We supply prosthetic parts to clinics from a catalogue, and have no left hand for children of about 6 to 24 months.
Please design an infant prosthetic hand that can hold a rattle, a biscuit or a crayon.

1. **Volume and price:** about 300 a year. It is a middle-priced product: a child outgrows it quickly, but clinics expect it to last until then.
2. **Looks and touch:** it should look like an infant's left hand seen close up, skin-coloured and soft wherever a child can chew or knock it.
3. **Size:** with the grip shut, at most 75 mm long from the wrist face, 52 mm wide and 65 mm deep.
4. **Mass:** at most 100 g.
5. **Wrist:** it screws into an infant wrist unit with a right-hand 1/2-20 UNF female thread. The unit's face is 32 mm across, and its hole is free to a depth of 13 mm.
6. **Grip:** it takes objects up to 22 mm thick and holds 0.1 kg in any posture. Once the object is in, it must hold by itself. The child cannot be asked to learn a control.
7. **Opening:** at most 5 N at the tip of the thumb, so that the other hand can do it.
8. **Strength:** 60 N on the knuckles from a crawling child. An adult may force the tip of the thumb open or shut with 90 N, or push it sideways with 90 N at 45 mm above the wrist face.
9. **Finger safety:** a 6.5 mm fingertip poked into any opening must not be caught between hard parts.
10. **Environment:** saliva, washing in water, and drops from 1 m.
11. **Service:** a clinic can reset the grip, and renew wearing parts and the wrist thread, with hand tools and without a new skin.

# The design

## What the grip has to do

The child gives no command, so the hand is passive: four fixed fingers, and a thumb that a spring pulls shut. The other hand opens it.

Heights count from the wrist face; x runs toward the back of the hand. The thumb tip lies 51 mm from its axle. In the worst posture the load hangs on the thumb: 0.98 N × 51 mm = 50 N·mm, plus about 5 for the thumb's own weight. The spring must therefore give more than 55 N·mm when shut, but no more than 5 N × 51 mm = 255 N·mm when open.

The 90 N load sets the structure. It puts 4.6 N·m on the thumb's stops and, from 62 mm up, 5.6 N·m on the wrist.

## Closing the thumb

| Option | At the brief's limits | Result |
|---|---|---|
| Stainless leaf spring instead of a pivot, 9 × 0.3 mm, 20 mm free | With 55 N·mm when shut it opens with 3.2 N, but bends to about 1,200 MPa every time | Likely to crack early |
| Torsion spring beside the hub, four coils of 1 mm wire | Cuts the bushing's bore from 11.2 to about 7 mm; a 90 N side load then presses its ends with 105 MPa, and oil-filled bronze bears 55 | Bearing fails |
| Elastic cord round the hub, ending in the wrist stud | Leaves the hub its full width; is reset from below | Chosen |

The cord is 4 mm thick and 3.3 mm when taut. On an eye of 5 mm radius it pulls at 5 + 1.65 = 6.65 mm. An estimated 14 N when shut gives 93 N·mm, or 1.8 N of pinch. While opening, an estimated 25 N asks for 25 × 6.65 / 51 = 3.3 N at the tip. Scaled by area, a 3 mm cord gives only 49 N·mm shut, and a 5 mm cord needs 5.4 N to open. Both miss.

## Where the axle goes

A hinge at the root of the thumb would shorten the lever to about 37 mm. But the palm's skin ends there, and the eye with its cord, 8.3 mm in radius, would stand out of it. So the axle lies deep in the palm, 16 mm up and 8 mm behind the wrist's centre. A swing of 32° then opens a gap of 25 mm. The palm's mound is nearly concentric with the axle, so the thumb's heel glides over it.

This has a price: pulling on a held object does not tighten the grip.

## Soft outside, hard inside

Two fingers of silicone alone, about 10 mm thick and 25 mm long, would bend by more than their own length under 60 N (modulus about 3.5 MPa). A hard hand under a glove would be hard to chew on and would hold water.

So a soft body is cast round an aluminium core. The core is a fork with cheeks 12 mm apart, 19 mm over all, and has a 4 mm wide bone in the index and in the middle finger. With 60 N at the bones' ends, 16 mm out, the two 3.7 mm deep sections see about 50 MPa. The fingertips beyond stay soft, as do the ring and little fingers.

## When the thumb is forced

- **Shut:** 4° past the fingertips, an ear on the arm meets a wall of the core about 8.6 mm above the axle. At 90 N it carries about 4,600 / 8.6 = 530 N on at least 4.3 mm², so at most 125 MPa.
- **Open:** the arm lands on the slot's soft floor, with the core under part of it. That the silicone survives this isn't shown; its pressure at 90 N must be worked out.
- **Sideways:** the bushing's bore bears over 11.2 mm. Its ends see 6 × 90 × 43 / (4.5 × 11.2²) = 41 MPa, against 55.

The highest notch stress in the arm is estimated at 210 MPa against a yield of 240, still to be tested.

## Keeping a small finger out of trouble

The slot is 9 mm wide and stays open, so it drains. The core has no roof in front of the axle. The crank falls away from the slot's roof by 22° when shut, under a vault of soft skin. The hard stop lies behind the axle.

## Wrist and cord path

The stud's flange has two flats between rails on the core, which carry torque. A hollow countersunk M8 × 0.75 screw, the inner fitting, draws it up. At 2.5 N·m it clamps with about 1,560 N. Over 8.5 mm that holds 13 N·m, against 5.6.

The cord starts at a crimp in the arm, wraps round the back of the eye, turns by 60° over a 6 mm bell in the fitting and ends at a second crimp in the stud. There are no wires or hoses.

## Pieces

At 300 a year the metal pieces are cut from stock, and only the soft ones need moulds.

| Piece | Material | Process and what it asks |
|---|---|---|
| Hand body | Silicone | Cast round the core; steel blade, pins and loose plugs keep the rooms empty |
| Thumb cover | Silicone | Moulded over the arm |
| Core | Aluminium 6061-T6, anodised | Milled; axle holes in line from one side |
| Thumb arm | Aluminium 6061-T6 | Milled; cord hole drilled |
| Wrist stud | Aluminium 6061-T6 | Turned; flats milled |
| Inner fitting | Stainless steel 303 | Turned; socket broached |
| Axle | Stainless steel 303 | Turned, tapped, ground |
| Bushing | Sintered bronze | Turned with sharp tools, to keep the pores open |
| Two M2.5 × 5 screws, O-ring 11 × 2.5, cord, two brass crimps, silicone caulk | – | Bought |

## Assembly and service

1. Mould the body over the core and the cover over the arm.
2. Push the stud in from below. Pass the fitting in through the slot and tighten it, with thread lock, by a key through the stud.
3. Press in the bushing, thread the cord through the arm and close the inner crimp.
4. Feed the cord down through the stud, put the thumb in and slide the axle home with its near screw fitted. The far screw clamps it.
5. Stretch the cord, close the outer crimp on a mark made 31.5 mm from the inner one while the cord was slack, and trim the tail.
6. Caulk both screw holes and fit the O-ring.

To reset the grip, draw the tail out by 7 mm, spread the crimp and close it further up. To renew the cord, axle, bushing or stud, take off the outer crimp, dig out the caulk and take the thumb out.

## Check against the brief

| Need | Verdict |
|---|---|
| 300 a year, middle price | Processes suit the volume; not costed, so pieces and moulds must be priced before release |
| Infant look, soft | Soft: met, bare metal lies only in the slot and at the wrist. Look: nails and creases are moulded in, but the open slot shows below the thumb; to be judged on a sample |
| 75 × 52 × 65 mm | Met: about 67 × 46 × 58 mm |
| 100 g | Met on paper: planned at 85 g, pieces add up to about 90 g; to be weighed |
| Wrist unit | Met: 1/2-20 UNF, 33 mm face on the unit's 32; the cord's tail reaches 11 mm deep, of 13 free |
| 22 mm objects | Met: 25 mm |
| Hold 0.1 kg | 93 N·mm against 55; the cord's pull is an estimate, and a wet object needs friction above 0.27; to be tested |
| Open with 5 N | 3.3 N estimated; to be tested |
| 60 N on the knuckles | Met by calculation: about 50 MPa in the bones, or 105 if one takes it all, against a yield of 240 |
| 90 N on the thumb | To be tested; the arm has little margin, so its notch stress must first be worked out more closely |
| 6.5 mm fingertip | Missed under the arm: a fingertip fits there while the thumb is shut, and opening the thumb can press it onto the core's bare floor. Before release, something soft that lets water drain must keep the fingertip out in every position of the thumb, and still let the thumb open to 22 mm with at most 5 N and hold 0.1 kg. The model still lacks this soft part. Over the arm, to be tested: about 7 mm stays free over the shut crank, but 6.3 mm when the thumb is forced, under soft skin. The soft lip comes nearer and presses lightly |
| Water, saliva, 1 m drop | To be tested |
| Service | Resetting the grip and renewing cord, axle and bushing: met, with keys, pliers, a small vice and fresh caulk. Renewing the stud: to be tested, since the fitting's socket, with its small bite, must also break the thread lock; the torque for that must be worked out against the socket's corners |

Weak spots: the cord's life is unknown, and so is the arm's under repeated falls. So it isn't shown that the hand lasts until the child outgrows it: cycle tests must set when the cord is renewed, and the arm's fatigue must be worked out. An object pushed hard into the notch of the tips jams instead of opening them; whether the tips must be reshaped for this is still to be asked of the buyer. The fitting's 4 mm socket bites only in its six corners, because the bore is 4.1 mm.

design.py (build123d, millimetres) builds the pieces and their assembly, and ends with product, the parts list, where each made piece names the folder of its shop programs. Its other words: bodies: what moves as one, the first standing still; joins: how the copies of a body hold; joints: a tree, each at 0 in the pose drawn; flexible: thin and springy; stops: copies that meet at the end of a range; springs: their two ends; order: each copy with the way it comes from, and how far; show: about six seconds of the product at work; stands: false if it is held, hung or bolted down; mounted: what a wall, door or bench holds; slings: cloth or cord fast to two bodies; part_of: the larger machine; in_place: wound, tied or threaded where it sits; carries: the load of its use; yearly: how many are made in a year; spec: the ratings, loads, sizes and flows of such a product; tools: tool points with their payload; tolerances: datums, sizes and fits that matter, by piece.

FILE: design.py
"""Infant prosthetic hand, left: a soft palm with four fixed fingers, and a thumb that an elastic cord pulls shut."""
import functools
import math
from collections import Counter, defaultdict

from build123d import *


# The hand's own frame: the wrist face is z = 0, the palm faces -x, the little finger lies toward -y.

# Wrist and thumb joint
WRIST_D = 33
WRIST_EDGE = 1.5
PIVOT_X, PIVOT_Z = 8, 16
OPEN = 32  # degrees, for a grasp of 25 mm
SLOT_W = 9
SLOT_FLOOR = 6.5
SLOT_TOP = 30  # behind the thumb's heel; the arm never touches this lip
LIP_X = -13  # the soft lips of the slot end here
SILL_X = -8  # in front of this the slot's floor is soft: the open stop
# Over the crank the slot is vaulted, with nothing but skin above it. Behind the thin top lip a 6.5 mm fingertip keeps its room when the thumb shuts.
VAULT = [(SILL_X, SLOT_TOP), (-2, 33), (3, 33), (7, 29)]  # x, z
NOSE_ROOM = 0.3  # the slot's round end takes the bushing's flange and lines it up with the axle
CHANNEL_W = 4.6  # for the cord behind the eye
ACCESS_D = 4.6
PLUG_SINK = 0.4

# Sections of the palm from the wrist up, each a closed curve through eight points:
# back, index side, front and little-finger side, and the corners between them.
PALM = [
    [(17, 0, 6.5), (12, 12, 6.5), (-0.5, 17.5, 6.5), (-13.5, 14, 6.5), (-16, 0.5, 6.5), (-12, -12, 6.5), (0, -16.5, 6.5), (11.5, -11.5, 6.5)],
    [(20, -1, 13), (13.5, 12, 13), (0.5, 19, 13.5), (-15, 15, 14.5), (-19, 0.5, 15.5), (-13, -13, 15.5), (1.5, -18.5, 14.5), (14, -13, 13)],
    [(20.5, -2, 18.5), (16, 11.5, 18.5), (2.5, 20, 21), (-13, 14, 24), (-19, 0, 25.5), (-12, -14, 26), (4, -21.5, 22), (16.5, -14.5, 19)],
    [(22.5, -2.5, 24), (18.5, 11, 24.5), (6, 20.5, 27.5), (-7, 12, 30.5), (-14.5, -0.5, 32.5), (-7, -14, 32.5), (7, -24.5, 27.5), (18.5, -15.5, 24.5)],
    [(24, -3, 29.5), (21, 10, 30), (10, 20.5, 33), (1, 9.5, 35), (-2.5, -2.5, 36.5), (-1.5, -14.5, 35.5), (9, -26, 31.5), (19.5, -16, 29.5)],
    [(24, -3.5, 34), (21.5, 9, 35), (12, 20, 37), (4.5, 9, 39.5), (3.5, -3, 39), (1.5, -14.5, 37), (9.5, -25.5, 35), (20, -16, 33)],
]

# Sections of the fingers from root to tip: centre x, y, z, width, depth, bend toward -x, roll toward -y.
FINGERS = {
    "index": [(13, 13, 41.5, 13, 14, 4, -6), (13.5, 13, 46, 12, 12.5, 10, -2), (12, 13, 54.5, 12, 12.5, 32, -2), (6, 12.5, 59, 11.5, 11, 56, 0),
              (0.5, 12.5, 62.5, 11, 10, 78, 2), (-7.5, 12, 62.5, 11.5, 10, 96, 2), (-11.5, 12, 63, 10, 8, 100, 2), (-14.5, 12, 63, 9.5, 6.5, 102, 2)],
    "middle": [(15, 2, 40.5, 11.5, 17, 0, 2), (14.5, 2, 45, 11.5, 14, 6, 2), (12.5, 1.5, 53.5, 12, 12.5, 26, 4), (6.5, 1.5, 58.5, 11.5, 11, 52, 4),
               (-0.5, 1.5, 62, 11, 10, 76, 6), (-8, 1, 62, 11.5, 11, 94, 6), (-11.5, 1, 62.5, 10, 9.5, 98, 6), (-14.5, 1, 62.5, 9, 8, 102, 6)],
    "ring": [(13.5, -8.5, 39.5, 11, 16, -2, 4), (13, -9, 43.5, 11, 13, 6, 6), (10.5, -9, 51, 11, 11.5, 30, 10), (4, -9, 55, 10.5, 9.5, 58, 12),
             (-0.5, -9.5, 57, 10, 8, 80, 12), (-6.5, -9.5, 58, 10, 8.5, 92, 10), (-12, -9.5, 59.5, 8, 7, 94, 10)],
    "little": [(10.5, -19, 40, 11.5, 12.5, -14, 12), (9, -19, 43, 10.5, 10, 0, 12), (7, -19, 47.5, 10, 9, 28, 12), (3.5, -19, 50.5, 9, 8, 56, 14),
               (1, -19, 51.5, 8.5, 7, 76, 14), (-3, -19, 52, 8.5, 7.5, 88, 12), (-7, -19.5, 53.5, 7, 6, 90, 10)],
}
THUMB = [(-18.5, -0.5, 24.5, 12.5, 14, 70, -2), (-18, -0.5, 24, 18, 20, 70, -2), (-21.5, -1, 26.5, 20, 21.5, 56, -2), (-26, -0.5, 33.5, 19.5, 18, 22, -4),
         (-26.5, 1, 41.5, 17, 15.5, 6, -6), (-25, 2.5, 48, 15.5, 14, 0, -10), (-24.5, 3.5, 50.5, 15, 12.5, -4, -10), (-22.5, 4.5, 53, 15.5, 14, -10, -12),
         (-19, 6, 58.5, 14.5, 12.5, -18, -14), (-16.5, 7.5, 61, 9.5, 8.5, -26, -14)]
WEBS = (6, 5, 5)  # the last section at which each finger is joined to the next; only the tips stand apart
TIP_DOME = 2

# Nails: place along the sections, degrees round from the section's +x, length, width.
NAILS = {"index": (6.2, -8, 7.5, 6.5), "middle": (6.3, -12, 7.5, 6.5), "ring": (5.65, -14, 7, 6), "little": (5.7, -16, 6, 5), "thumb": (8.15, 182, 9, 7.5)}
# From over the skin down into the cuticle and up over the nail's crown: share of the outline, height over the skin.
NAIL_PROFILE = [(0.6, 1.4), (1.3, 1.2), (1.2, 0.3), (1.1, -0.55), (0.95, -0.45), (0.7, -0.15), (0.4, -0.1)]

# Skin creases: place along the sections at the ends and in the middle, from and to in degrees.
CREASES = {
    "index": [(4.2, 4.25, -45, 45), (3.9, 3.85, -45, 45), (2.3, 2.35, -42, 42), (2.05, 2, -42, 42), (0, -0.05, 115, 220), (2.2, 2.2, 115, 215), (4.2, 4.2, 115, 215)],
    "middle": [(4.25, 4.42, -56, 40), (4, 4.15, -58, 40), (2.35, 2.45, -48, 38), (2.1, 2.1, -48, 38), (0.05, 0.02, 148, 215)],
    "ring": [(4, 4.15, -54, 38), (3.65, 3.7, -50, 38), (2.25, 2.35, -48, 35), (2, 2, -48, 35), (0.05, -0.05, 148, 218)],
    "little": [(3.65, 4.1, -58, 35), (3.2, 3.45, -60, 30), (2.2, 2.3, -50, 30), (1.8, 1.8, -50, 30), (4, 4.25, 175, 265)],
    "thumb": [(6.05, 6.5, 125, 217), (5.45, 5.36, 125, 217), (3.05, 3.25, 145, 232), (2.88, 2.8, 145, 229), (6, 6, -65, 65)],
}
CREASE_DEEP, CREASE_FLANK = 0.25, 25
# Lines in the skin: depth, a place under it, and five places along it.
PALM_LINES = [
    (CREASE_DEEP, (0, 0, 16), [(-14, -3.5, 31.5), (-10, -7, 33.5), (-6, -8, 35), (0, -6, 37.5), (5.5, -3, 39)]),  # across the palm
    (0.35, (6, -3, 30), [(x, -3, z) for x, z in ((5.5, 39), (6.5, 39.5), (7.5, 40), (8, 40), (9, 40.5))]),  # and on into the cleft of middle and ring finger
    (CREASE_DEEP, (0, 0, 16), [(5, -13.5, 38.5), (3.5, -16, 38), (3, -18, 37.5), (3, -19.5, 36.5), (3, -21, 35)]),  # under the little finger
    (0.6, (12, 8, 32), [(6, 14.5, 39.5), (7, 16.5, 38.5), (8, 18.5, 37), (9.5, 20, 35.5), (11, 20, 33.5)]),  # the fold beside the index finger's root
    (CREASE_DEEP, (0, 0, 4), [(-16, -0.5, z) for z in (8, 6, 4, 2.5, 0.8)]),  # the seam below the slot
]
KNUCKLES, KNUCKLE_LINE, KNUCKLE_DEEP = [(20, 11, 36), (23.5, 1, 37.5), (22, -9, 37), (17, -19, 35.5)], 5, 0.2  # a faint line across each
THUMB_SEAM = (0.15, (-25, 0, 30), [(-30.5, -7, 37), (-29, -8.5, 33.5), (-26.5, -10, 30), (-24.5, -10, 25.5), (-23, -9, 22)])

# Wrist stud: 1/2-20 UNF, the standard thread of a prosthetic terminal device
STUD_D, STUD_PITCH = 12.7, 1.27
STUD_OUT = 9.5
THREAD_DEEP, THREAD_ROOT = 0.8, 0.25  # the pitch diameter, 11.77, is that of class 2A
STUD_CHAMFER = 0.9
FLANGE_D, FLANGE_T = 21, 2.5
FLANGE_AF = 17  # two flats lie between the core's rails and carry the wrist's torque both ways
FLANGE_SINK = 0.5
SEAT_D = FLANGE_D + 0.4
RING_BORE, RING_CORD = 11, 2.5  # the O-ring lies in the thread's relief and rubs on the wrist unit
WELL_D, WELL_DEEP = 8.5, 5.5  # room for the outer crimp, and for pliers on the cord's tail
RECESS_D, RECESS_DEEP = 8.2, 2.2  # clears the run-out of the fitting's thread
EDGE = 0.3

# Inner wrist fitting: a hollow countersunk M8 x 0.75 screw that draws the stud to the core, at 2.5 N m with thread lock
FITTING_D, FITTING_PITCH, FITTING_L = 8, 0.75, 6.2
HEAD_D, HEAD_T, HEAD_EDGE = 12, 2.8, 0.2  # the 90 degree head lies flush in the core's floor
MOUTH_R, MOUTH_DEEP = 6, 5.5  # the cord runs over this smooth bell and rises clear of the floor
KEY_AF, KEY_DEEP = 4, 3.5  # socket in its tip for a 4 mm hex key, which comes through the stud

# Core: a fork round the slot, bridged behind the axle, with a bone in the index and in the middle finger
CORE_W, GAP_W = 19, 12  # over the cheeks, and between them
CORE_FOOT, CORE_FLOOR = FLANGE_SINK + FLANGE_T, 5
RAIL_H, RAIL_GAP = 2, FLANGE_AF + 0.1
CORE_FRONT, CORE_BOTTOM = -11, CORE_FOOT - RAIL_H
# Side view, up the back, round the bones and down the front; each corner is x, z, radius
CORE_CORNERS = [(-CORE_FRONT, CORE_BOTTOM, 0.5), (-CORE_FRONT, 6, 10), (16.5, 24, 15), (15.5, 55, 12), (3.5, 63, 15), (-7, 64, 1.5), (-7, 60.5, 1.5), (2, 59.5, 12),
                (11, 53.5, 9), (11, 33, 5.5), (7, 26, 5.5), (CORE_FRONT, 26, 3), (CORE_FRONT, CORE_BOTTOM, 0.5)]
BONE_Y, BONE_W = (1.5, 12.5), 4  # middle and index finger; their last 9 mm stay soft
KNUCKLE_Z, FORK_Z = 34, 39  # the bones leave the frame, and part from each other
CORE_KEY, CORE_KEY_D = (-3, 16), 6  # a hole that keys the soft body
HALL_W, HALL_X, WINDOW_R = 12.6, 2.5, 3  # in front the slot is wide enough for the fitting's head; a 45 degree funnel leads on to the cheeks
WALL_Z = 24  # a wall hangs from the bridge down to here, and stops the arm's ear
CORE_HOLE, POCKET_D = 10.2, HEAD_D + 0.2  # the head's seat lies between these two

# Axle, its two screws with thread lock, and bushing
# A side load of 90 N on the thumb presses the ends of the bushing's bore with 41 MPa (49 from the very tip); oil-filled bronze bears 55.
PIVOT_D = 4.5
AXLE_PLAY = 0.05  # half of it is left once the bushing is pressed in
AXLE_WALL, SCREW_HOLE = 1.5, 2.7  # the axle stops in a blind seat of the far cheek, and the far screw clamps it to this wall
UNREAMED_D, UNREAMED_L = PIVOT_D - 0.2, 0.5  # the foot of that seat
AXLE_L = CORE_W - AXLE_WALL + 0.1  # the near screw tightens on the axle alone; a second key holds the axle by it
SCREW_D, SCREW_PITCH, SCREW_L = 2.5, 0.45, 5  # ISO 4762 M2.5 x 5
SCREW_HEAD_D, SCREW_HEAD_H, SCREW_KEY = 4.5, 2.5, 2
AXLE_TAPPED = 6
AXLE_LEAD, AXLE_LEAD_L = 0.25, 0.8
BUSH_OD, BUSH_TIGHT, BUSH_L = 6.5, 0.02, GAP_W - 0.2
BUSH_FLANGE_D, BUSH_FLANGE_T, BUSH_CHAMFER = 11, 1, 0.3
BUSH_PROUD = 0.2  # its small end keeps the arm off the far cheek

# Cord and crimps
# The cord is cut long enough to hang out of the stud when slack. The outer crimp is closed on a mark, CORD_FREE from the inner one,
# with the cord drawn clear of the stud; then the tail is trimmed and sealed.
# To set it again, draw the tail out by 7 mm (some 30 N), spread the crimp at its seam with nocking pliers, and close it further up the cord.
# Its free run stands at 42% of stretch shut and 77% open, and pulls an estimated 14 to 25 N: 1.8 N of pinch shut, 2.1 N on a 10 mm toy, after friction.
CORD_D, CORD_CUT, CORD_FREE = 4, 72, 31.5
CORD_TAUT = 3.3  # its diameter when stretched
CORD_HOLE = 4.1
INNER_TAIL, OUTER_TAIL, NECK_L = 2, 3, 0.5  # the slack ends swell behind the crimps
CRIMP_D, CRIMP_BORE, CRIMP_L, CRIMP_SEAM = 5.2, 2.6, 4, 0.6  # an open ring, as the pliers close it

# Thumb arm, about its eye, as it lies when open
ARM_T, ARM_CHAMFER = 7, 0.5
EYE_R = 5  # the cord lies on the eye's rim
HUB_X = -5.5  # behind this the arm is as wide as the bushing's seat
BOSS_X, BOSS_LAND = -14, 1.5  # a boss carries the thumb's load round the cage and the cord's hole; the broken edges end short of it
STOP_Z = SLOT_FLOOR - PIVOT_Z
DIP = 22  # degrees by which the shut crank falls toward its knee, away from the slot's roof
CRANK = Rot(0, -OPEN - DIP, 0)  # in this frame the crank runs along -x
ELBOW_X, CRANK_TOP, KNEE_X = -3, 11.8, -13.5
CRANK_CORNERS = [(ELBOW_X, EYE_R, 2), (ELBOW_X, CRANK_TOP, 2), (KNEE_X, CRANK_TOP, 5)]  # x, z, radius, in the crank's frame
ARM_CORNERS = [(-31.5, -4, 4), (-43, 12.5, 2.2), (-47, 9.5, 2.2), (-36, -8.5, 6), (-23.5, STOP_Z, 4), (-10.5, STOP_Z, 4), (-5, -5.5, 5)]
# If the thumb is fallen on, an ear beside the cord meets the core's wall, behind the axle and out of a finger's reach.
OVERSHUT = 4  # degrees past shut
EAR = Rot(0, -OPEN - OVERSHUT, 0)  # in this frame the wall stands upright
EAR_TOP, EAR_Y = 10.3, 2.3
EAR_CORNERS = [(EYE_R, EAR_TOP, 1), (1.5, EAR_TOP, 2)]
EAR_BEVEL = 1.5  # its top swings clear of the round corner between the core's far cheek and bridge
TANG_X, TANG_T = -33, 5  # inside the thumb it is thinned on the side that the thumb leans away from
TANG_KEYS, TANG_KEY_D = [(-35.5, -3.5), (-39, 2), (-42.5, 7.3)], 2.5  # holes that key the cover
# The cord runs straight from the eye through the elbow to the inner crimp. That lies in a cage which the slot's walls shut, with or without a cord.
ANCHOR_X, ANCHOR_Z = -6.5, 7.2  # in the crank's frame
CAGE_L, CAGE_H, CAGE_R = 6.5, CRIMP_D + 0.2, 1.5
RELIEF_D, RELIEF_IN = 2, 0.7  # drilled corners let the crimp seat flat

# Places
STUD_END = -FLANGE_SINK - STUD_OUT  # from the flange's underside
HEAD_Z = CORE_FLOOR - HEAD_T
FITTING_TIP = HEAD_Z - FITTING_L
SEAT_Z, POCKET_Z = (HEAD_Z + (d - FITTING_D) / 2 for d in (CORE_HOLE, POCKET_D))  # the two rims of the head's seat
ROOF_Z = VAULT[-1][1]  # the bridge's underside
WALL_X = PIVOT_X + EYE_R
HUB_NEAR, HUB_FAR = BUSH_FLANGE_T - BUSH_L / 2, BUSH_L / 2 - BUSH_PROUD
BOSS_T = -2 * HUB_NEAR  # centred, and flush with the hub's near face: the open arm clears the round corners of the core's floor
AXLE_SEAT = CORE_W / 2 - AXLE_WALL
WRIST_Z = CRIMP_L + OUTER_TAIL - FITTING_TIP  # the cord's tail is the lowest point
HAND = Location((0, 0, WRIST_Z))
PIVOT = Location((PIVOT_X, 0, PIVOT_Z))
ARM = PIVOT * Rot(0, OPEN, 0)
COVER = Pos((ARM * Pos(TANG_KEYS[1][0], 0, TANG_KEYS[1][1])).position)  # the tang's middle key, toward which the thumb's cover shrinks
INNER_SEAT = ARM * CRANK * Pos(ANCHOR_X, 0, ANCHOR_Z) * Rot(0, 90, 0)
OUTER_SEAT = Pos(0, 0, FITTING_TIP)
ROUND = 12  # points round a finger's section


def section_plane(row):
    """The plane of a finger's section: x toward its back, z along it."""
    x, y, z, _, _, bend, roll = row
    return Plane(Pos(x, y, z) * Rot(0, -bend, 0) * Rot(0, 0, -roll))


def oval(width, depth):
    """Control points of an oval; the smooth skin runs a little inside them, at the given size."""
    grow = 1.5 / (2 + math.cos(2 * math.pi / ROUND))
    turns = [2 * math.pi * (k + 0.5) / ROUND for k in range(ROUND)]
    return [(grow * depth * math.cos(t), grow * width * math.sin(t)) for t in turns]


def finger_ring(row):
    plane = section_plane(row)
    return [plane.from_local_coords(point) for point in oval(*row[3:5])]


def closed_curve(points, count):
    """count points on the smooth closed curve through eight."""
    def share(t):
        return (1 + 2 * sum(math.cos(h * t) for h in (1, 2, 3)) + math.cos(4 * t)) / 8
    return [sum((Vector(p) * share(2 * math.pi * (k / count - i / 8)) for i, p in enumerate(points)), Vector()) for k in range(count)]


def band(low, high):
    """The four-sided panels between two rings."""
    return [(low[k - 1], low[k], high[k], high[k - 1]) for k in range(len(low))]


def cap(ring, rise):
    """Nine panels that close a ring of twelve, domed by the vector rise."""
    centre = sum(ring, Vector()) / ROUND
    inner = [centre + (corner - centre) * 0.45 + rise for corner in ring[1::3]]
    corners = [(*ring[3 * k:3 * k + 3], inner[k]) for k in range(4)]
    sides = [(ring[3 * k - 1], ring[3 * k], inner[k], inner[k - 1]) for k in range(4)]
    return [tuple(inner), *corners, *sides]


def tube(rings, start=Vector(), end=Vector()):
    """Panels through the rings, closed at both ends."""
    return [*cap(rings[0][::-1], start), *(panel for pair in zip(rings, rings[1:]) for panel in band(*pair)), *cap(rings[-1], end)]


def smooth(panels, guides=()):
    """A loft that may branch: one bicubic face for each panel, flowing into its neighbours. Guides only steer an open rim."""
    meeting = Counter(id(point) for panel in (*panels, *guides) for point in panel)
    inside, corner, edge = {}, defaultdict(Vector), defaultdict(Vector)
    for panel in (*panels, *guides):
        for k in range(4):
            a, b, c, d = panel[k:] + panel[:k]
            n = meeting[id(a)]
            point = inside[id(a), id(b)] = (a * n + (b + d) * 2 + c) / (n + 5)
            corner[id(a)] += point / n
            edge[id(a), id(b)] += point / 2
            edge[id(a), id(d)] += point / 2
    return [Face.make_bezier_surface([[corner[a], edge[a, d], edge[d, a], corner[d]],
                                      [edge[a, b], inside[a, b], inside[d, a], edge[d, c]],
                                      [edge[b, a], inside[b, c], inside[c, d], edge[c, d]],
                                      [corner[b], edge[b, c], edge[c, b], corner[c]]]) for a, b, c, d in (map(id, panel) for panel in panels)]


@functools.cache
def hand_skin():
    """Palm and fingers as one smooth solid."""
    index, middle, ring, little = fingers = [[finger_ring(row) for row in rows] for rows in FINGERS.values()]
    for one, other, web in zip(fingers, fingers[1:], WEBS):  # neighbours share the floor of the groove between them
        for a, b in zip(one[:web + 1], other):
            a[9] = b[2] = (a[9] + b[2]) / 2
            a[8] = b[3] = (a[8] + b[3]) / 2
    panels = []
    for rings, rows in zip(fingers, FINGERS.values()):
        panels += [panel for pair in zip(rings, rings[1:]) for panel in band(*pair)]
        panels += cap(rings[-1], section_plane(rows[-1]).z_dir * TIP_DOME)
    twice = Counter(frozenset(map(id, panel)) for panel in panels)
    panels = [panel for panel in panels if twice[frozenset(map(id, panel))] == 1]
    roots = [rings[0][k] for rings, first, last in ((middle, -3, 1), (index, -3, 7), (middle, 3, 7), (ring, 3, 7), (little, -9, 1), (ring, -3, 1)) for k in range(first, last + 1)]
    radius = WRIST_D / 2
    wrist = [[Vector(r, 0, z).rotate(Axis.Z, 45 * k) for k in range(8)]
             for r, z in ((radius - 2 * WRIST_EDGE, 0), (radius - WRIST_EDGE, 0), (radius, 0), (radius, WRIST_EDGE))]
    guide, *palm = [closed_curve(points, len(roots)) for points in wrist + PALM] + [roots]
    panels += [panel for pair in zip(palm, palm[1:]) for panel in band(*pair)]
    faces = smooth(panels, band(guide, palm[0]))
    rim = [edge for face in faces if face.center().Z < WRIST_EDGE for edge in face.edges() if (edge @ 0.5).Z < 1e-6]
    return Solid(Shell([*faces, Face(Wire(rim))]))


@functools.cache
def thumb_skin():
    """The thumb as one smooth solid; its heel is a little hollow, to pass over the palm."""
    return Solid(Shell(smooth(tube([finger_ring(row) for row in THUMB], end=section_plane(THUMB[-1]).z_dir * TIP_DOME))))


def row_at(rows, along):
    """The section between two rows."""
    k = min(int(along), len(rows) - 2)
    return [a + (b - a) * (along - k) for a, b in zip(rows[k], rows[k + 1])]


def on_skin(skin, start, way):
    """Point and normal where a line from inside leaves the skin."""
    return next(hit for hit in skin.find_intersection_points(Axis(start, way)) if (hit[0] - start).dot(way) > 0)


def nail_bed(skin, rows, along, turn, length, width):
    """What a sunken, crowned nail takes from a fingertip."""
    row = row_at(rows, along)
    plane = Plane(section_plane(row).location * Rot(0, 0, turn))
    rings = []
    for share, height in NAIL_PROFILE:
        ways = [plane.x_dir * row[4] / 2 + plane.y_dir * across + plane.z_dir * forward for forward, across in oval(width * share, length * share)]
        rings.append([point + normal * height for point, normal in (on_skin(skin, plane.origin, way) for way in ways)])
    return Solid(Shell(smooth(tube(rings, plane.x_dir * 0.5, plane.x_dir * 0.15))))


def crease(hits, deep=CREASE_DEEP):
    """What a shallow vee through five places on the skin takes; it runs out at both ends."""
    ways = [hits[min(k + 1, 4)][0] - hits[max(k - 1, 0)][0] for k in range(5)]
    high = 2.5 * deep
    half = high / math.tan(math.radians(CREASE_FLANK))
    vees = []
    for (point, normal), depth, way in zip(hits, (-0.2, 0.85, 1, 0.85, -0.2), ways):
        floor, side = point - normal * depth * deep, normal.cross(way).normalized()
        vees.append(Wire.make_polygon([floor, floor + normal * high + side * half, floor + normal * 3 * high, floor + normal * high - side * half]))
    return Solid.make_loft(vees)


def finger_marks(skin, name, rows):
    """The nail and the creases of one finger."""
    marks = [nail_bed(skin, rows, *NAILS[name])]
    for ends, middle, first, last in CREASES[name]:
        hits = []
        for t in (-1, -0.55, 0, 0.55, 1):
            plane = Plane(section_plane(row_at(rows, middle + (ends - middle) * t * t)).location * Rot(0, 0, first + (last - first) * (t + 1) / 2))
            hits.append(on_skin(skin, plane.origin, plane.x_dir))
        marks.append(crease(hits))
    return marks


def skin_line(skin, deep, under, places):
    return crease([on_skin(skin, Vector(under), Vector(place) - under) for place in places], deep)


def core_outline():
    """Side view of the core."""
    foot = (0, CORE_BOTTOM)
    with BuildSketch() as outline:
        with BuildLine():
            FilletPolyline(foot, *(corner[:2] for corner in CORE_CORNERS), (-1, CORE_BOTTOM), radius=[corner[2] for corner in CORE_CORNERS])
            Line((-1, CORE_BOTTOM), foot)
        make_face()
    return outline.sketch


def window_section(width, top=ROOF_Z):
    """Front view of the way through the core."""
    with BuildSketch() as section:
        with Locations((0, (CORE_FLOOR + top) / 2)):
            RectangleRounded(width, top - CORE_FLOOR, WINDOW_R)
    return section.sketch


@functools.cache
def window():
    """The way through the core: the wide hall, the funnel, the gap between the cheeks, and the passage under the wall."""
    hall, gap, passage = window_section(HALL_W), window_section(GAP_W), window_section(GAP_W, WALL_Z)
    with BuildPart() as way:
        with BuildSketch(Plane.YZ.offset(HALL_X)) as mouth:
            add(hall)
        extrude(amount=LIP_X - HALL_X)
        extrude(mouth.sketch, amount=WINDOW_R / 2, taper=45)
        with BuildSketch(Plane.YZ):
            add(gap)
        extrude(amount=WALL_X)
        with BuildSketch(Plane.YZ):
            add(passage)
        extrude(amount=WRIST_D)
    return way.part


def head_pocket():
    """The room for the fitting's head, countersunk from above."""
    top = CORE_FLOOR + WINDOW_R
    with BuildPart() as pocket:
        with BuildSketch(Plane.XZ):
            Polygon((0, SEAT_Z), (CORE_HOLE / 2, SEAT_Z), (POCKET_D / 2, POCKET_Z), (POCKET_D / 2, top), (0, top), align=None)
        revolve(axis=Axis.Z)
    return pocket.part


@functools.cache
def make_core():
    outline, way, pocket = core_outline(), window(), head_pocket()
    near, far, top = BONE_Y[0] - BONE_W / 2, BONE_Y[1] + BONE_W / 2, outline.bounding_box().max.Y + 1
    with BuildPart() as core:
        with BuildSketch(Plane.XZ):
            add(outline)
            with Locations(CORE_KEY):
                Circle(CORE_KEY_D / 2, mode=Mode.SUBTRACT)
        extrude(amount=far, both=True)
        with BuildSketch(Plane.YZ):  # front view: the frame and the two bones
            Rectangle(CORE_W, KNUCKLE_Z, align=(Align.CENTER, Align.MIN))
            with Locations((near, KNUCKLE_Z)):
                Rectangle(far - near, top - KNUCKLE_Z, align=Align.MIN)
            with Locations((sum(BONE_Y) / 2, top)):
                SlotOverall(2 * (top - FORK_Z), far - near - 2 * BONE_W, rotation=90, mode=Mode.SUBTRACT)
        extrude(amount=WRIST_D, both=True, mode=Mode.INTERSECT)
        add(way, mode=Mode.SUBTRACT)
        with Locations(PIVOT * Rot(90, 0, 0) * Pos(0, 0, CORE_W / 2)):  # the axle's holes, in line from the near cheek
            CounterSinkHole(PIVOT_D / 2, PIVOT_D / 2 + EDGE, CORE_W - AXLE_WALL - UNREAMED_L, counter_sink_angle=90)
            CounterBoreHole(SCREW_HOLE / 2, UNREAMED_D / 2, CORE_W - AXLE_WALL, CORE_W)
        Box(RAIL_GAP, WRIST_D, 2 * CORE_FOOT, mode=Mode.SUBTRACT)  # between the rails
        Hole(CORE_HOLE / 2, SEAT_Z)
        add(pocket, mode=Mode.SUBTRACT)
    return core.part


@functools.cache
def hand_outside():
    """The skin with its nails and creases."""
    skin = hand_skin()
    knuckles = [(KNUCKLE_DEEP, (PIVOT_X, y, z), [(x, y + k * KNUCKLE_LINE / 4, z) for k in range(-2, 3)]) for x, y, z in KNUCKLES]
    return skin.cut(*(mark for name, rows in FINGERS.items() for mark in finger_marks(skin, name, rows)), *(skin_line(skin, *line) for line in PALM_LINES + knuckles))


@functools.cache
def thumb_outside():
    return thumb_skin().cut(*finger_marks(thumb_skin(), "thumb", THUMB), skin_line(thumb_skin(), *THUMB_SEAM))


def round_end(radius):
    """Side view of the slot: over the sill, along the core's floor, round the axle and up the wall."""
    foot = Vector(0, CORE_FLOOR - PIVOT_Z)
    meets = (foot.normalized() * radius).rotate(Axis.Z, math.degrees(math.acos(radius / foot.length)))
    axle, wall = Vector(PIVOT_X, PIVOT_Z), Vector(EYE_R, math.sqrt(radius ** 2 - EYE_R ** 2))
    with BuildSketch() as outline:
        with BuildLine():
            ThreePointArc(axle + meets, axle + (radius, 0), axle + wall)
            Polyline(axle + wall, (WALL_X, ROOF_Z), (SILL_X, ROOF_Z), (LIP_X, ROOF_Z - WINDOW_R), (LIP_X, SLOT_FLOOR), (SILL_X, SLOT_FLOOR), (SILL_X, CORE_FLOOR),
                     axle + foot, axle + meets)
        make_face()
    return outline.sketch


def vault():
    """The room over the crank, rounded like the window under it."""
    with BuildPart() as room:
        with BuildSketch(Plane.XZ):
            Polygon((VAULT[0][0], PIVOT_Z), (VAULT[-1][0], PIVOT_Z), *VAULT[::-1], align=None)
        extrude(amount=GAP_W / 2, both=True)
        sides = room.edges().group_by(Axis.Y)
        fillet((sides[0] + sides[-1]).filter_by_position(Axis.Z, ROOF_Z, KNUCKLE_Z), WINDOW_R)
    return room.part


@functools.cache
def slot():
    """The room for the thumb's arm and the cord."""
    way, above = window(), vault()
    eye, cord = round_end(BUSH_FLANGE_D / 2 + NOSE_ROOM), round_end(EYE_R + CORD_TAUT + NOSE_ROOM)
    with BuildPart() as room:
        with BuildSketch(Plane.XZ):
            add(eye)
        extrude(amount=HALL_W, both=True)
        with BuildSketch(Plane.XZ):
            add(cord)
        extrude(amount=CHANNEL_W / 2, both=True)
        add(way, mode=Mode.INTERSECT)
        add(above)
        with BuildSketch(Plane.XZ):  # the mouth
            Polygon((-WRIST_D, SLOT_FLOOR), (SILL_X, SLOT_FLOOR), (SILL_X, SLOT_TOP), (-WRIST_D, SLOT_TOP), align=None)
        extrude(amount=SLOT_W / 2, both=True)
    return room.part


def flange_seat():
    """The room for the stud's flange, seen from below."""
    with BuildSketch() as seat:
        Circle(SEAT_D / 2)
        Rectangle(RAIL_GAP, WRIST_D, mode=Mode.INTERSECT)
    return seat.sketch


def near_access():
    """The axle's way in; beside the screw's head it flares to the chamfer of the cheek"""
    mouth, cheek = PIVOT_D / 2 + EDGE, CORE_W / 2
    with BuildPart() as way:
        with BuildSketch(Plane.XZ):
            Polygon((0, 0), (PIVOT_D / 2, 0), (PIVOT_D / 2, cheek - EDGE), (mouth, cheek), (ACCESS_D / 2, cheek + SCREW_HEAD_H), (ACCESS_D / 2, 2 * WRIST_D), (0, 2 * WRIST_D), align=None)
        revolve(axis=Axis.Z)
    return PIVOT * Rot(90, 0, 0) * way.part


def make_hand_body():
    outside, rooms, seat, core = hand_outside(), [slot(), head_pocket(), near_access()], flange_seat(), make_core()
    with BuildPart() as body:
        add(outside)
        for room in rooms:
            add(room, mode=Mode.SUBTRACT)
        with BuildSketch(Plane.XZ):  # the way to the far screw
            with Locations((PIVOT_X, PIVOT_Z)):
                Circle(ACCESS_D / 2)
        extrude(amount=-WRIST_D, mode=Mode.SUBTRACT)
        extrude(seat, amount=CORE_FOOT, both=True, mode=Mode.SUBTRACT)
        Hole(CORE_HOLE / 2, SEAT_Z)
        add(core, mode=Mode.SUBTRACT)
    return body.part


def on_crank(x, z, frame=CRANK):
    """A point of the crank's frame, or of the ear's, in the arm's side view."""
    point = (frame * Pos(x, 0, z)).position
    return point.X, point.Z


def arm_outline(ear=False):
    """Side view of the arm, with or without its ear; its lower edge leaves the eye toward the neck's corner."""
    x, z, _ = ARM_CORNERS[-1]
    leaves = math.atan2(z, x) + math.acos(EYE_R / math.hypot(x, z))
    top, bottom = on_crank(0, EYE_R), (EYE_R * math.cos(leaves), EYE_R * math.sin(leaves))
    corners = [(*on_crank(x, z), radius) for x, z, radius in CRANK_CORNERS] + ARM_CORNERS
    if ear:
        corners = [*((*on_crank(x, z, EAR), radius) for x, z, radius in EAR_CORNERS), (*top, CRANK_CORNERS[0][2]), *corners]
        top = on_crank(EYE_R, 0, EAR)
    with BuildSketch() as outline:
        with BuildLine():
            FilletPolyline(top, *(corner[:2] for corner in corners), bottom, radius=[corner[2] for corner in corners])
            ThreePointArc(bottom, (EYE_R, 0), top)
        make_face()
    return outline.sketch


@functools.cache
def arm_blank(ear_y=EAR_Y):
    """The arm without its holes: a plate with broken edges, the boss round the cage, the wide hub, and the ear."""
    plain, eared = arm_outline(), arm_outline(ear=True)
    with BuildPart() as blank:
        with BuildSketch(Plane.XZ):
            add(plain)
        extrude(amount=ARM_T / 2, both=True)
        chamfer(blank.edges().group_by(Axis.Y)[0] + blank.edges().group_by(Axis.Y)[-1], ARM_CHAMFER)
        for outline, x, near, far in ((plain, BOSS_X - BOSS_LAND, -ARM_T / 2, ARM_T / 2), (plain, BOSS_X, -BOSS_T / 2, BOSS_T / 2),
                                      (plain, HUB_X, HUB_NEAR, HUB_FAR), (eared, HUB_X, ear_y, HUB_FAR)):
            with BuildSketch(Plane.XZ.offset(-far)):
                add(outline)
                with Locations((x, 0)):
                    Rectangle(WRIST_D, WRIST_D, align=(Align.MIN, Align.CENTER), mode=Mode.INTERSECT)
            extrude(amount=far - near)
        with BuildSketch(Plane(EAR * Plane.YZ.location)):  # the ear's bevel
            Polygon((HUB_FAR, EAR_TOP - EAR_BEVEL), (HUB_FAR, EAR_TOP), (HUB_FAR - EAR_BEVEL, EAR_TOP), align=None)
        extrude(amount=EYE_R, mode=Mode.SUBTRACT)
    return blank.part


def cage_reliefs():
    """The two drilled corners beside the crimp's seat, in the arm's side view."""
    return [on_crank(ANCHOR_X - RELIEF_IN, ANCHOR_Z + side * (CAGE_H / 2 - RELIEF_IN)) for side in (-1, 1)]


@functools.cache
def make_thumb_arm():
    blank = arm_blank()
    with BuildPart() as arm:
        add(blank)
        with BuildSketch(Plane.XZ):
            with Locations(*TANG_KEYS):
                Circle(TANG_KEY_D / 2)
            with Locations(on_crank(ANCHOR_X - CAGE_L / 2, ANCHOR_Z)):
                RectangleRounded(CAGE_L, CAGE_H, CAGE_R, rotation=OPEN + DIP)
            with Locations(*cage_reliefs()):
                Circle(RELIEF_D / 2)
        extrude(amount=ARM_T, both=True, mode=Mode.SUBTRACT)
        with Locations((TANG_X, -ARM_T / 2, 0)):
            Box(WRIST_D, ARM_T - TANG_T, WRIST_D, align=(Align.MAX, Align.MIN, Align.CENTER), mode=Mode.SUBTRACT)
        with Locations(Plane.XZ.offset(-HUB_NEAR)):
            CounterSinkHole(BUSH_OD / 2, BUSH_OD / 2 + EDGE, counter_sink_angle=90)
        with Locations(CRANK * Pos(ELBOW_X, 0, ANCHOR_Z) * Rot(0, 90, 0)):  # the cord's way through the elbow
            Hole(CORD_HOLE / 2, ELBOW_X - ANCHOR_X + CAGE_R)
    return arm.part


def make_thumb_cover():
    """About the tang's middle key."""
    outside, arm = COVER.inverse() * thumb_outside(), COVER.inverse() * ARM * make_thumb_arm()
    with BuildPart() as cover:
        add(outside)
        add(arm, mode=Mode.SUBTRACT)
    return cover.part


def thread_turn():
    """One turn of the stud's 60 degree groove."""
    root, out = STUD_D / 2 - THREAD_DEEP, STUD_D / 2 + 0.05
    wide = THREAD_ROOT / 2 + (out - root) * math.tan(math.radians(30))
    with BuildPart() as turn:
        with BuildLine() as helix:
            Helix(STUD_PITCH, STUD_PITCH, STUD_D / 2)
        with BuildSketch(Plane.XZ):
            Polygon((root, -THREAD_ROOT / 2), (out, -wide), (out, wide), (root, THREAD_ROOT / 2), align=None)
        sweep(path=helix.wire(), is_frenet=True)
    return turn.part


def make_wrist_stud():
    """The flange's underside is z = 0."""
    groove = thread_turn()
    with BuildPart() as stud:
        with BuildSketch(Plane.XZ) as half:
            flank = (STUD_D - RING_BORE) / 2
            well, recess, sink = STUD_END + WELL_DEEP, FLANGE_T - RECESS_DEEP, (CORE_HOLE - RECESS_D) / 2  # the countersink clears the fitting's head
            Polygon((WELL_D / 2, STUD_END), (STUD_D / 2 - STUD_CHAMFER, STUD_END), (STUD_D / 2, STUD_END + STUD_CHAMFER), (STUD_D / 2, -RING_CORD - flank),
                    (RING_BORE / 2, -RING_CORD), (RING_BORE / 2, 0), (FLANGE_D / 2, 0), (FLANGE_D / 2, FLANGE_T), (CORE_HOLE / 2, FLANGE_T),
                    (RECESS_D / 2, FLANGE_T - sink), (RECESS_D / 2, recess), (FITTING_D / 2, recess), (FITTING_D / 2, well), (WELL_D / 2, well), align=None)
            chamfer([*half.vertices().group_by(Axis.X)[-1], half.vertices().group_by(Axis.Y)[0].sort_by(Axis.X)[0]], EDGE)
        revolve(axis=Axis.Z)
        with BuildSketch(Plane.XZ):  # the flats, with a lead-in
            flat = FLANGE_AF / 2
            Polygon((flat, 0), (FLANGE_D, 0), (FLANGE_D, FLANGE_T), (flat - EDGE, FLANGE_T), (flat, FLANGE_T - EDGE), align=None)
            mirror(about=Plane.YZ)
        extrude(amount=FLANGE_D, both=True, mode=Mode.SUBTRACT)
        for k in range(-1, int((-STUD_END - RING_CORD) / STUD_PITCH) + 1):
            add(Pos(0, 0, STUD_END + k * STUD_PITCH) * groove, mode=Mode.SUBTRACT)
    return stud.part


def make_inner_fitting():
    """The head's cone leaves the shank at z = 0."""
    bore, cone = CORD_HOLE / 2, (HEAD_D - FITTING_D) / 2
    with BuildPart() as fitting:
        with BuildSketch(Plane.XZ) as half:
            crest = HEAD_T - MOUTH_DEEP + MOUTH_R  # the head's top cuts the bell off just under its crest
            Polygon((bore, -FITTING_L), (FITTING_D / 2, -FITTING_L), (FITTING_D / 2, 0), (HEAD_D / 2, cone), (HEAD_D, cone), (HEAD_D, crest), (bore, crest), align=None)
            fillet(half.vertices().group_by(Axis.Y)[-1].sort_by(Axis.X)[0], MOUTH_R)
            with Locations((0, HEAD_T)):
                Rectangle(HEAD_D, 2 * FITTING_L, align=(Align.CENTER, Align.MAX), mode=Mode.INTERSECT)
            fillet(half.vertices().group_by(Axis.X)[-1].sort_by(Axis.Y)[-1], HEAD_EDGE)
            chamfer(half.vertices().group_by(Axis.Y)[0].sort_by(Axis.X)[-1], 2 * EDGE)
        revolve(axis=Axis.Z)
        with BuildSketch(Plane.XY.offset(-FITTING_L)):
            RegularPolygon(KEY_AF / 2, 6, major_radius=False)
        extrude(amount=KEY_DEEP, mode=Mode.SUBTRACT)
    return fitting.part


def make_axle():
    """Along z, about its middle."""
    with BuildPart() as axle:
        radius, end = (PIVOT_D - AXLE_PLAY) / 2, AXLE_L / 2
        with BuildSketch(Plane.XZ):
            Polygon((0, 0), (radius, 0), (radius, end - AXLE_LEAD_L), (radius - AXLE_LEAD, end), (0, end), align=None)
            mirror(about=Plane.XZ)
        revolve(axis=Axis.Z)
        Hole((SCREW_D - SCREW_PITCH) / 2)
        with Locations(*axle.faces().filter_by(Plane.XY)):
            Hole(SCREW_D / 2, AXLE_TAPPED)
    return axle.part


def make_axle_screw():
    with BuildPart() as screw:
        Cylinder(SCREW_HEAD_D / 2, SCREW_HEAD_H, align=(Align.CENTER, Align.CENTER, Align.MIN))
        Cylinder(SCREW_D / 2, SCREW_L, align=(Align.CENTER, Align.CENTER, Align.MAX))
        rims = screw.edges().filter_by(GeomType.CIRCLE).sort_by(Axis.Z)
        chamfer([rims[0], rims[-1]], SCREW_PITCH / 2)
        with BuildSketch(Plane.XY.offset(SCREW_HEAD_H)):
            RegularPolygon(SCREW_KEY / 2, 6, major_radius=False)
        extrude(amount=-0.55 * SCREW_HEAD_H, mode=Mode.SUBTRACT)
    return screw.part


def make_bushing():
    """The flange's underside is z = 0."""
    with BuildPart() as bushing:
        with BuildSketch(Plane.XZ) as half:
            seat, end = (BUSH_OD + BUSH_TIGHT) / 2, BUSH_FLANGE_T - BUSH_L
            Polygon((PIVOT_D / 2, end), (seat, end), (seat, 0), (BUSH_FLANGE_D / 2, 0), (BUSH_FLANGE_D / 2, BUSH_FLANGE_T), (PIVOT_D / 2, BUSH_FLANGE_T), align=None)
            ends = half.vertices().group_by(Axis.Y)
            chamfer(ends[0] + ends[-1], BUSH_CHAMFER)
        revolve(axis=Axis.Z)
    return bushing.part


def make_o_ring():
    with BuildPart() as ring:
        Torus((RING_BORE + RING_CORD) / 2, RING_CORD / 2)
    return ring.part


def make_crimp():
    with BuildPart() as crimp:
        Cylinder(CRIMP_D / 2, CRIMP_L, align=(Align.CENTER, Align.CENTER, Align.MAX))
        Hole(CRIMP_BORE / 2)
        Box(CRIMP_SEAM, CRIMP_D, CRIMP_L, align=(Align.CENTER, Align.MAX, Align.MAX), mode=Mode.SUBTRACT)
    return crimp.part


def on_arm(x, z):
    """A point of the shut arm in the hand's frame."""
    return (ARM * Pos(x, 0, z)).position


def cord_way():
    """The taut cord's centre line in the side view: each bend is a centre and a radius, positive if it winds clockwise."""
    cord, gentle = CORD_TAUT / 2, 10
    bends = [((INNER_SEAT * Pos(0, 0, NECK_L)).position, 0),
             ((INNER_SEAT * Pos(gentle, 0, 1.5 * NECK_L)).position, gentle),
             (PIVOT.position, EYE_R + cord),
             (Vector(CORD_HOLE / 2 + MOUTH_R, 0, CORE_FLOOR - MOUTH_DEEP), -MOUTH_R - cord),
             ((OUTER_SEAT * Pos(gentle, 0, 1.5 * NECK_L)).position, -gentle),
             ((OUTER_SEAT * Pos(0, 0, NECK_L)).position, 0)]
    runs = []
    for (a, ra), (b, rb) in zip(bends, bends[1:]):
        left = (b - a).normalized().rotate(Axis.Y, -math.degrees(math.acos((ra - rb) / (b - a).length)))
        runs.append((a + left * ra, b + left * rb))
    return runs


def cord_end(tail):
    """The cord squeezed in a crimp, whose seat is z = 0, and swelling to its slack size behind it."""
    squeezed, slack, end = CRIMP_BORE / 2, CORD_D / 2, -CRIMP_L - tail
    with BuildPart() as piece:
        with BuildSketch(Plane.XZ) as half:
            Polygon((0, end), (slack, end), (slack, -CRIMP_L - NECK_L), (squeezed, -CRIMP_L), (squeezed, 0), (CORD_TAUT / 2, NECK_L), (0, NECK_L), align=None)
            fillet(half.vertices().group_by(Axis.Y)[0].sort_by(Axis.X)[-1], 2 * NECK_L)
        revolve(axis=Axis.Z)
    return piece.part


def make_cord():
    runs, ends = cord_way(), [INNER_SEAT * cord_end(INNER_TAIL), OUTER_SEAT * cord_end(OUTER_TAIL)]
    with BuildPart() as cord:
        with BuildLine() as way:
            for start, end in runs:
                Line(start, end)
            for (start, end), (following, _) in zip(runs, runs[1:]):
                TangentArc(end, following, tangent=end - start)
        with BuildSketch(Plane.XY.offset(FITTING_TIP + NECK_L)):
            Circle(CORD_TAUT / 2)
        sweep(path=way.wire())
        add(ends)
    return cord.part


def caulk_plug(side, seat):
    """From the head of the screw that bears at seat to just under the skin."""
    skin = Pos(0, -side * PLUG_SINK, 0) * hand_skin()
    with BuildPart() as plug:
        with BuildSketch(Plane.XZ.offset(-side * (seat + SCREW_HEAD_H))):
            with Locations((PIVOT_X, PIVOT_Z)):
                Circle(ACCESS_D / 2)
        extrude(amount=-side * WRIST_D)
        add(skin, mode=Mode.INTERSECT)
    return plug.part


def make_near_plug():
    return caulk_plug(-1, AXLE_L - AXLE_SEAT)


def make_far_plug():
    return caulk_plug(1, CORE_W / 2)

if __name__ == "__main__":
    screw, crimp = make_axle_screw(), make_crimp()
    assembly = Compound(children=[
        HAND * make_hand_body(),  # Hand body-1
        HAND * make_core(),  # Core-1
        HAND * Pos(0, 0, HEAD_Z) * make_inner_fitting(),  # Inner fitting-1
        HAND * Pos(0, 0, FLANGE_SINK) * make_wrist_stud(),  # Wrist stud-1
        HAND * Pos(0, 0, FLANGE_SINK - RING_CORD / 2) * make_o_ring(),  # O-ring-1
        HAND * COVER * make_thumb_cover(),  # Thumb cover-1
        HAND * ARM * make_thumb_arm(),  # Thumb arm-1
        HAND * PIVOT * Rot(90, 0, 0) * Pos(0, 0, -HUB_NEAR) * make_bushing(),  # Bushing-1
        HAND * PIVOT * Rot(90, 0, 0) * Pos(0, 0, AXLE_L / 2 - AXLE_SEAT) * make_axle(),  # Axle-1
        HAND * PIVOT * Rot(90, 0, 0) * Pos(0, 0, AXLE_L - AXLE_SEAT) * screw,  # Axle screw-1
        HAND * PIVOT * Rot(-90, 0, 0) * Pos(0, 0, CORE_W / 2) * screw,  # Axle screw-2
        HAND * make_cord(),  # Elastic cord-1
        HAND * INNER_SEAT * crimp,  # Crimp-1
        HAND * OUTER_SEAT * crimp,  # Crimp-2
        HAND * make_near_plug(),  # Near caulk plug-1
        HAND * make_far_plug(),  # Far caulk plug-1
    ])

SKIN = "#e6b48e rubber"
AXIS_AT = [PIVOT_X, 0, WRIST_Z + PIVOT_Z]
THUMB_TIP = [THUMB[-1][0], THUMB[-1][1], WRIST_Z + THUMB[-1][2]]
TUG = 90  # newtons, a grown hand forcing the thumb
TANG_END = list((HAND * Pos(on_arm(*TANG_KEYS[-1]))).position)
LEAVES_EYE, MEETS_MOUTH = ([point.X, 0, WRIST_Z + point.Z] for point in cord_way()[2])

product = {
    "name": "Infant prosthetic hand",
    "yearly": 300,
    "pieces": {
        "Hand body": {"folder": "hand_body", "material": "silicone", "finish": SKIN},
        "Thumb cover": {"folder": "thumb_cover", "material": "silicone", "finish": SKIN},  # as the body
        "Core": {"folder": "core", "material": "aluminium 6061-T6", "finish": "#1f1b19 anodised"},
        "Thumb arm": {"folder": "thumb_arm", "material": "aluminium 6061-T6", "finish": "aluminium"},
        "Wrist stud": {"folder": "wrist_stud", "material": "aluminium 6061-T6", "finish": "aluminium", "threads": [
            {"male": True, "d": STUD_D, "pitch": STUD_PITCH, "from": [0, 0, -RING_CORD], "to": [0, 0, STUD_END]},
            {"male": False, "d": FITTING_D, "pitch": FITTING_PITCH, "from": [0, 0, FLANGE_T - RECESS_DEEP], "to": [0, 0, STUD_END + WELL_DEEP]}]},
        "Inner fitting": {"folder": "inner_fitting", "material": "stainless steel 303", "finish": "stainless steel", "threads": [
            {"male": True, "d": FITTING_D, "pitch": FITTING_PITCH, "from": [0, 0, -2 * FITTING_PITCH], "to": [0, 0, -FITTING_L]}]},
        "Axle": {"folder": "axle", "material": "stainless steel 303", "finish": "stainless steel"},
        "Axle screw": {"bought": "ISO4762 M2.5x5", "material": "stainless steel 304", "finish": "stainless steel"},
        "Bushing": {"folder": "bushing", "material": "sintered bronze", "finish": "bronze"},  # turned from oil-soaked bar
        "O-ring": {"bought": "ORING 11x2.5", "material": "rubber NBR", "finish": "black rubber"},
        "Elastic cord": {"bought": f"elastic shock cord {CORD_D} mm, rubber core in a braided polyester sheath, cut {CORD_CUT} long, free length {CORD_FREE} between the crimps",
                         "material": "rubber NR", "finish": "white fabric", "grams": 0.6, "flexible": True},
        "Crimp": {"bought": f"brass nocking ring, an open C crimp for {CORD_D} mm cord, {CRIMP_L} long, closed and reopened with pliers", "material": "brass C260", "finish": "brass", "grams": 0.5},
        "Near caulk plug": {"bought": "silicone caulk, cured in place", "material": "silicone", "finish": SKIN, "grams": 0.1},
        "Far caulk plug": {"bought": "silicone caulk, cured in place", "material": "silicone", "finish": SKIN, "grams": 0.1},
    },
    "tolerances": {"Bushing": {"features": [{"at": [(BUSH_OD + BUSH_TIGHT) / 2, 0, -ARM_T / 2], "size": "h6"}]}},  # so that every one is a press fit
    "bodies": {"hand": ["Hand body-1", "Core-1"], "thumb": ["Thumb arm-1", "Thumb cover-1", "Bushing-1", "Crimp-1"]},
    "joins": [
        ["Hand body-1", "Core-1", "overmould"],
        ["Thumb cover-1", "Thumb arm-1", "overmould"],
        ["Bushing-1", "Thumb arm-1", "press"],
        ["Crimp-1", "Elastic cord-1", "crimp"],
        ["Crimp-2", "Elastic cord-1", "crimp"],
        ["Near caulk plug-1", "Hand body-1", "glue"],
        ["Far caulk plug-1", "Hand body-1", "glue"],
    ],
    "joints": [{"name": "thumb", "type": "hinge", "on": "hand", "moves": "thumb", "at": AXIS_AT, "axis": [0, -1, 0], "range": [0, OPEN]}],
    "stops": [{"joint": "thumb", "at": 0, "between": ["Thumb cover-1", "Hand body-1"]},
              {"joint": "thumb", "at": OPEN, "between": ["Thumb arm-1", "Hand body-1"]}],  # the soft floor of the slot, with the core under it
    # The hand is passive: the cord is its only drive, and it has no supply, motor, sensor or wire.
    "slings": [["Elastic cord-1", "hand", "thumb"]],  # fast to both, but always taut: it stretches and is no stop
    "springs": [{"copy": "Elastic cord-1", "from": ["hand", MEETS_MOUTH], "to": ["thumb", LEAVES_EYE]}],  # its free run; it stretches from crimp to crimp
    "tools": [{"on": "Thumb cover-1", "at": THUMB_TIP, "payload_kg": 0.1}],
    "order": [
        {"put": ["Core-1"]},
        {"put": ["Hand body-1"], "from": [0, 0, 1], "travel": 70},  # moulded over the core
        {"put": ["Wrist stud-1"], "from": [0, 0, -1], "travel": 20},
        {"put": ["Inner fitting-1"], "path": [[0, 0, SLOT_FLOOR - FITTING_TIP + 1], [-WRIST_D, 0, 0]]},  # its round head parts the soft lips; a blade in the slot holds it down as the key starts it
        {"group": "thumb", "steps": [
            {"put": ["Thumb arm-1"]},
            {"put": ["Thumb cover-1"], "from": [0, 0, 1], "travel": 40},  # moulded over the arm
            {"put": ["Bushing-1"], "from": [0, -1, 0], "travel": 15},
            {"put": ["Elastic cord-1"], "in_place": "threaded"},  # through the elbow and out at the side of the cage
            {"put": ["Crimp-1"], "from": [0, -1, 0], "travel": 15}]},  # closed beside the arm, and drawn into the cage by the cord
        {"put": ["@thumb"], "from": [-1, 0, 0], "travel": 45},  # its hub parts the soft lips; the cord's free end goes ahead through the bell and out of the stud
        {"group": "axle", "steps": [{"put": ["Axle-1"]}, {"put": ["Axle screw-1"], "from": [0, -1, 0], "travel": 10}]},
        {"put": ["@axle"], "from": [0, -1, 0], "travel": 35},
        {"put": ["Axle screw-2"], "from": [0, 1, 0], "travel": 25},  # against a key in the near screw
        {"put": ["Crimp-2"], "from": [0, 0, -1], "travel": 15},  # closed outside the stud, and drawn in by the cord
        {"put": ["Near caulk plug-1"], "from": [0, -1, 0], "travel": 15},  # both plugs are squeezed in wet and cure there
        {"put": ["Far caulk plug-1"], "from": [0, 1, 0], "travel": 15},
        {"put": ["O-ring-1"], "from": [0, 0, -1], "travel": 15},
    ],
    "show": [{"move": {"thumb": OPEN}, "seconds": 1.5}, {"move": {"thumb": 12}, "seconds": 1}, {"move": {"thumb": 12}, "seconds": 0.8},
             {"move": {"thumb": OPEN}, "seconds": 1.2}, {"move": {"thumb": 0}, "seconds": 1.5}],
    "carries": [{"on": ["Hand body-1"], "newtons": 60}],  # an estimate: a crawling child leans on it
    "stands": False,
    "mounted": ["Wrist stud-1"],  # in the friction wrist of the arm, a unit of its own, in which the hand is turned
    "part_of": "infant arm prosthesis",
    "spec": {"size": [None, 46, None], "grams": 85, "mates": [["Wrist stud-1", "1/2-20"]], "drop_mm": 1000,
             "use": "hand-held, toy, washed in water",
             "loads": [{"joint": "thumb", "newtons": TUG}, {"on": "Thumb arm-1", "newtons": TUG, "way": [0, 1, 0], "at": TANG_END}]},
}
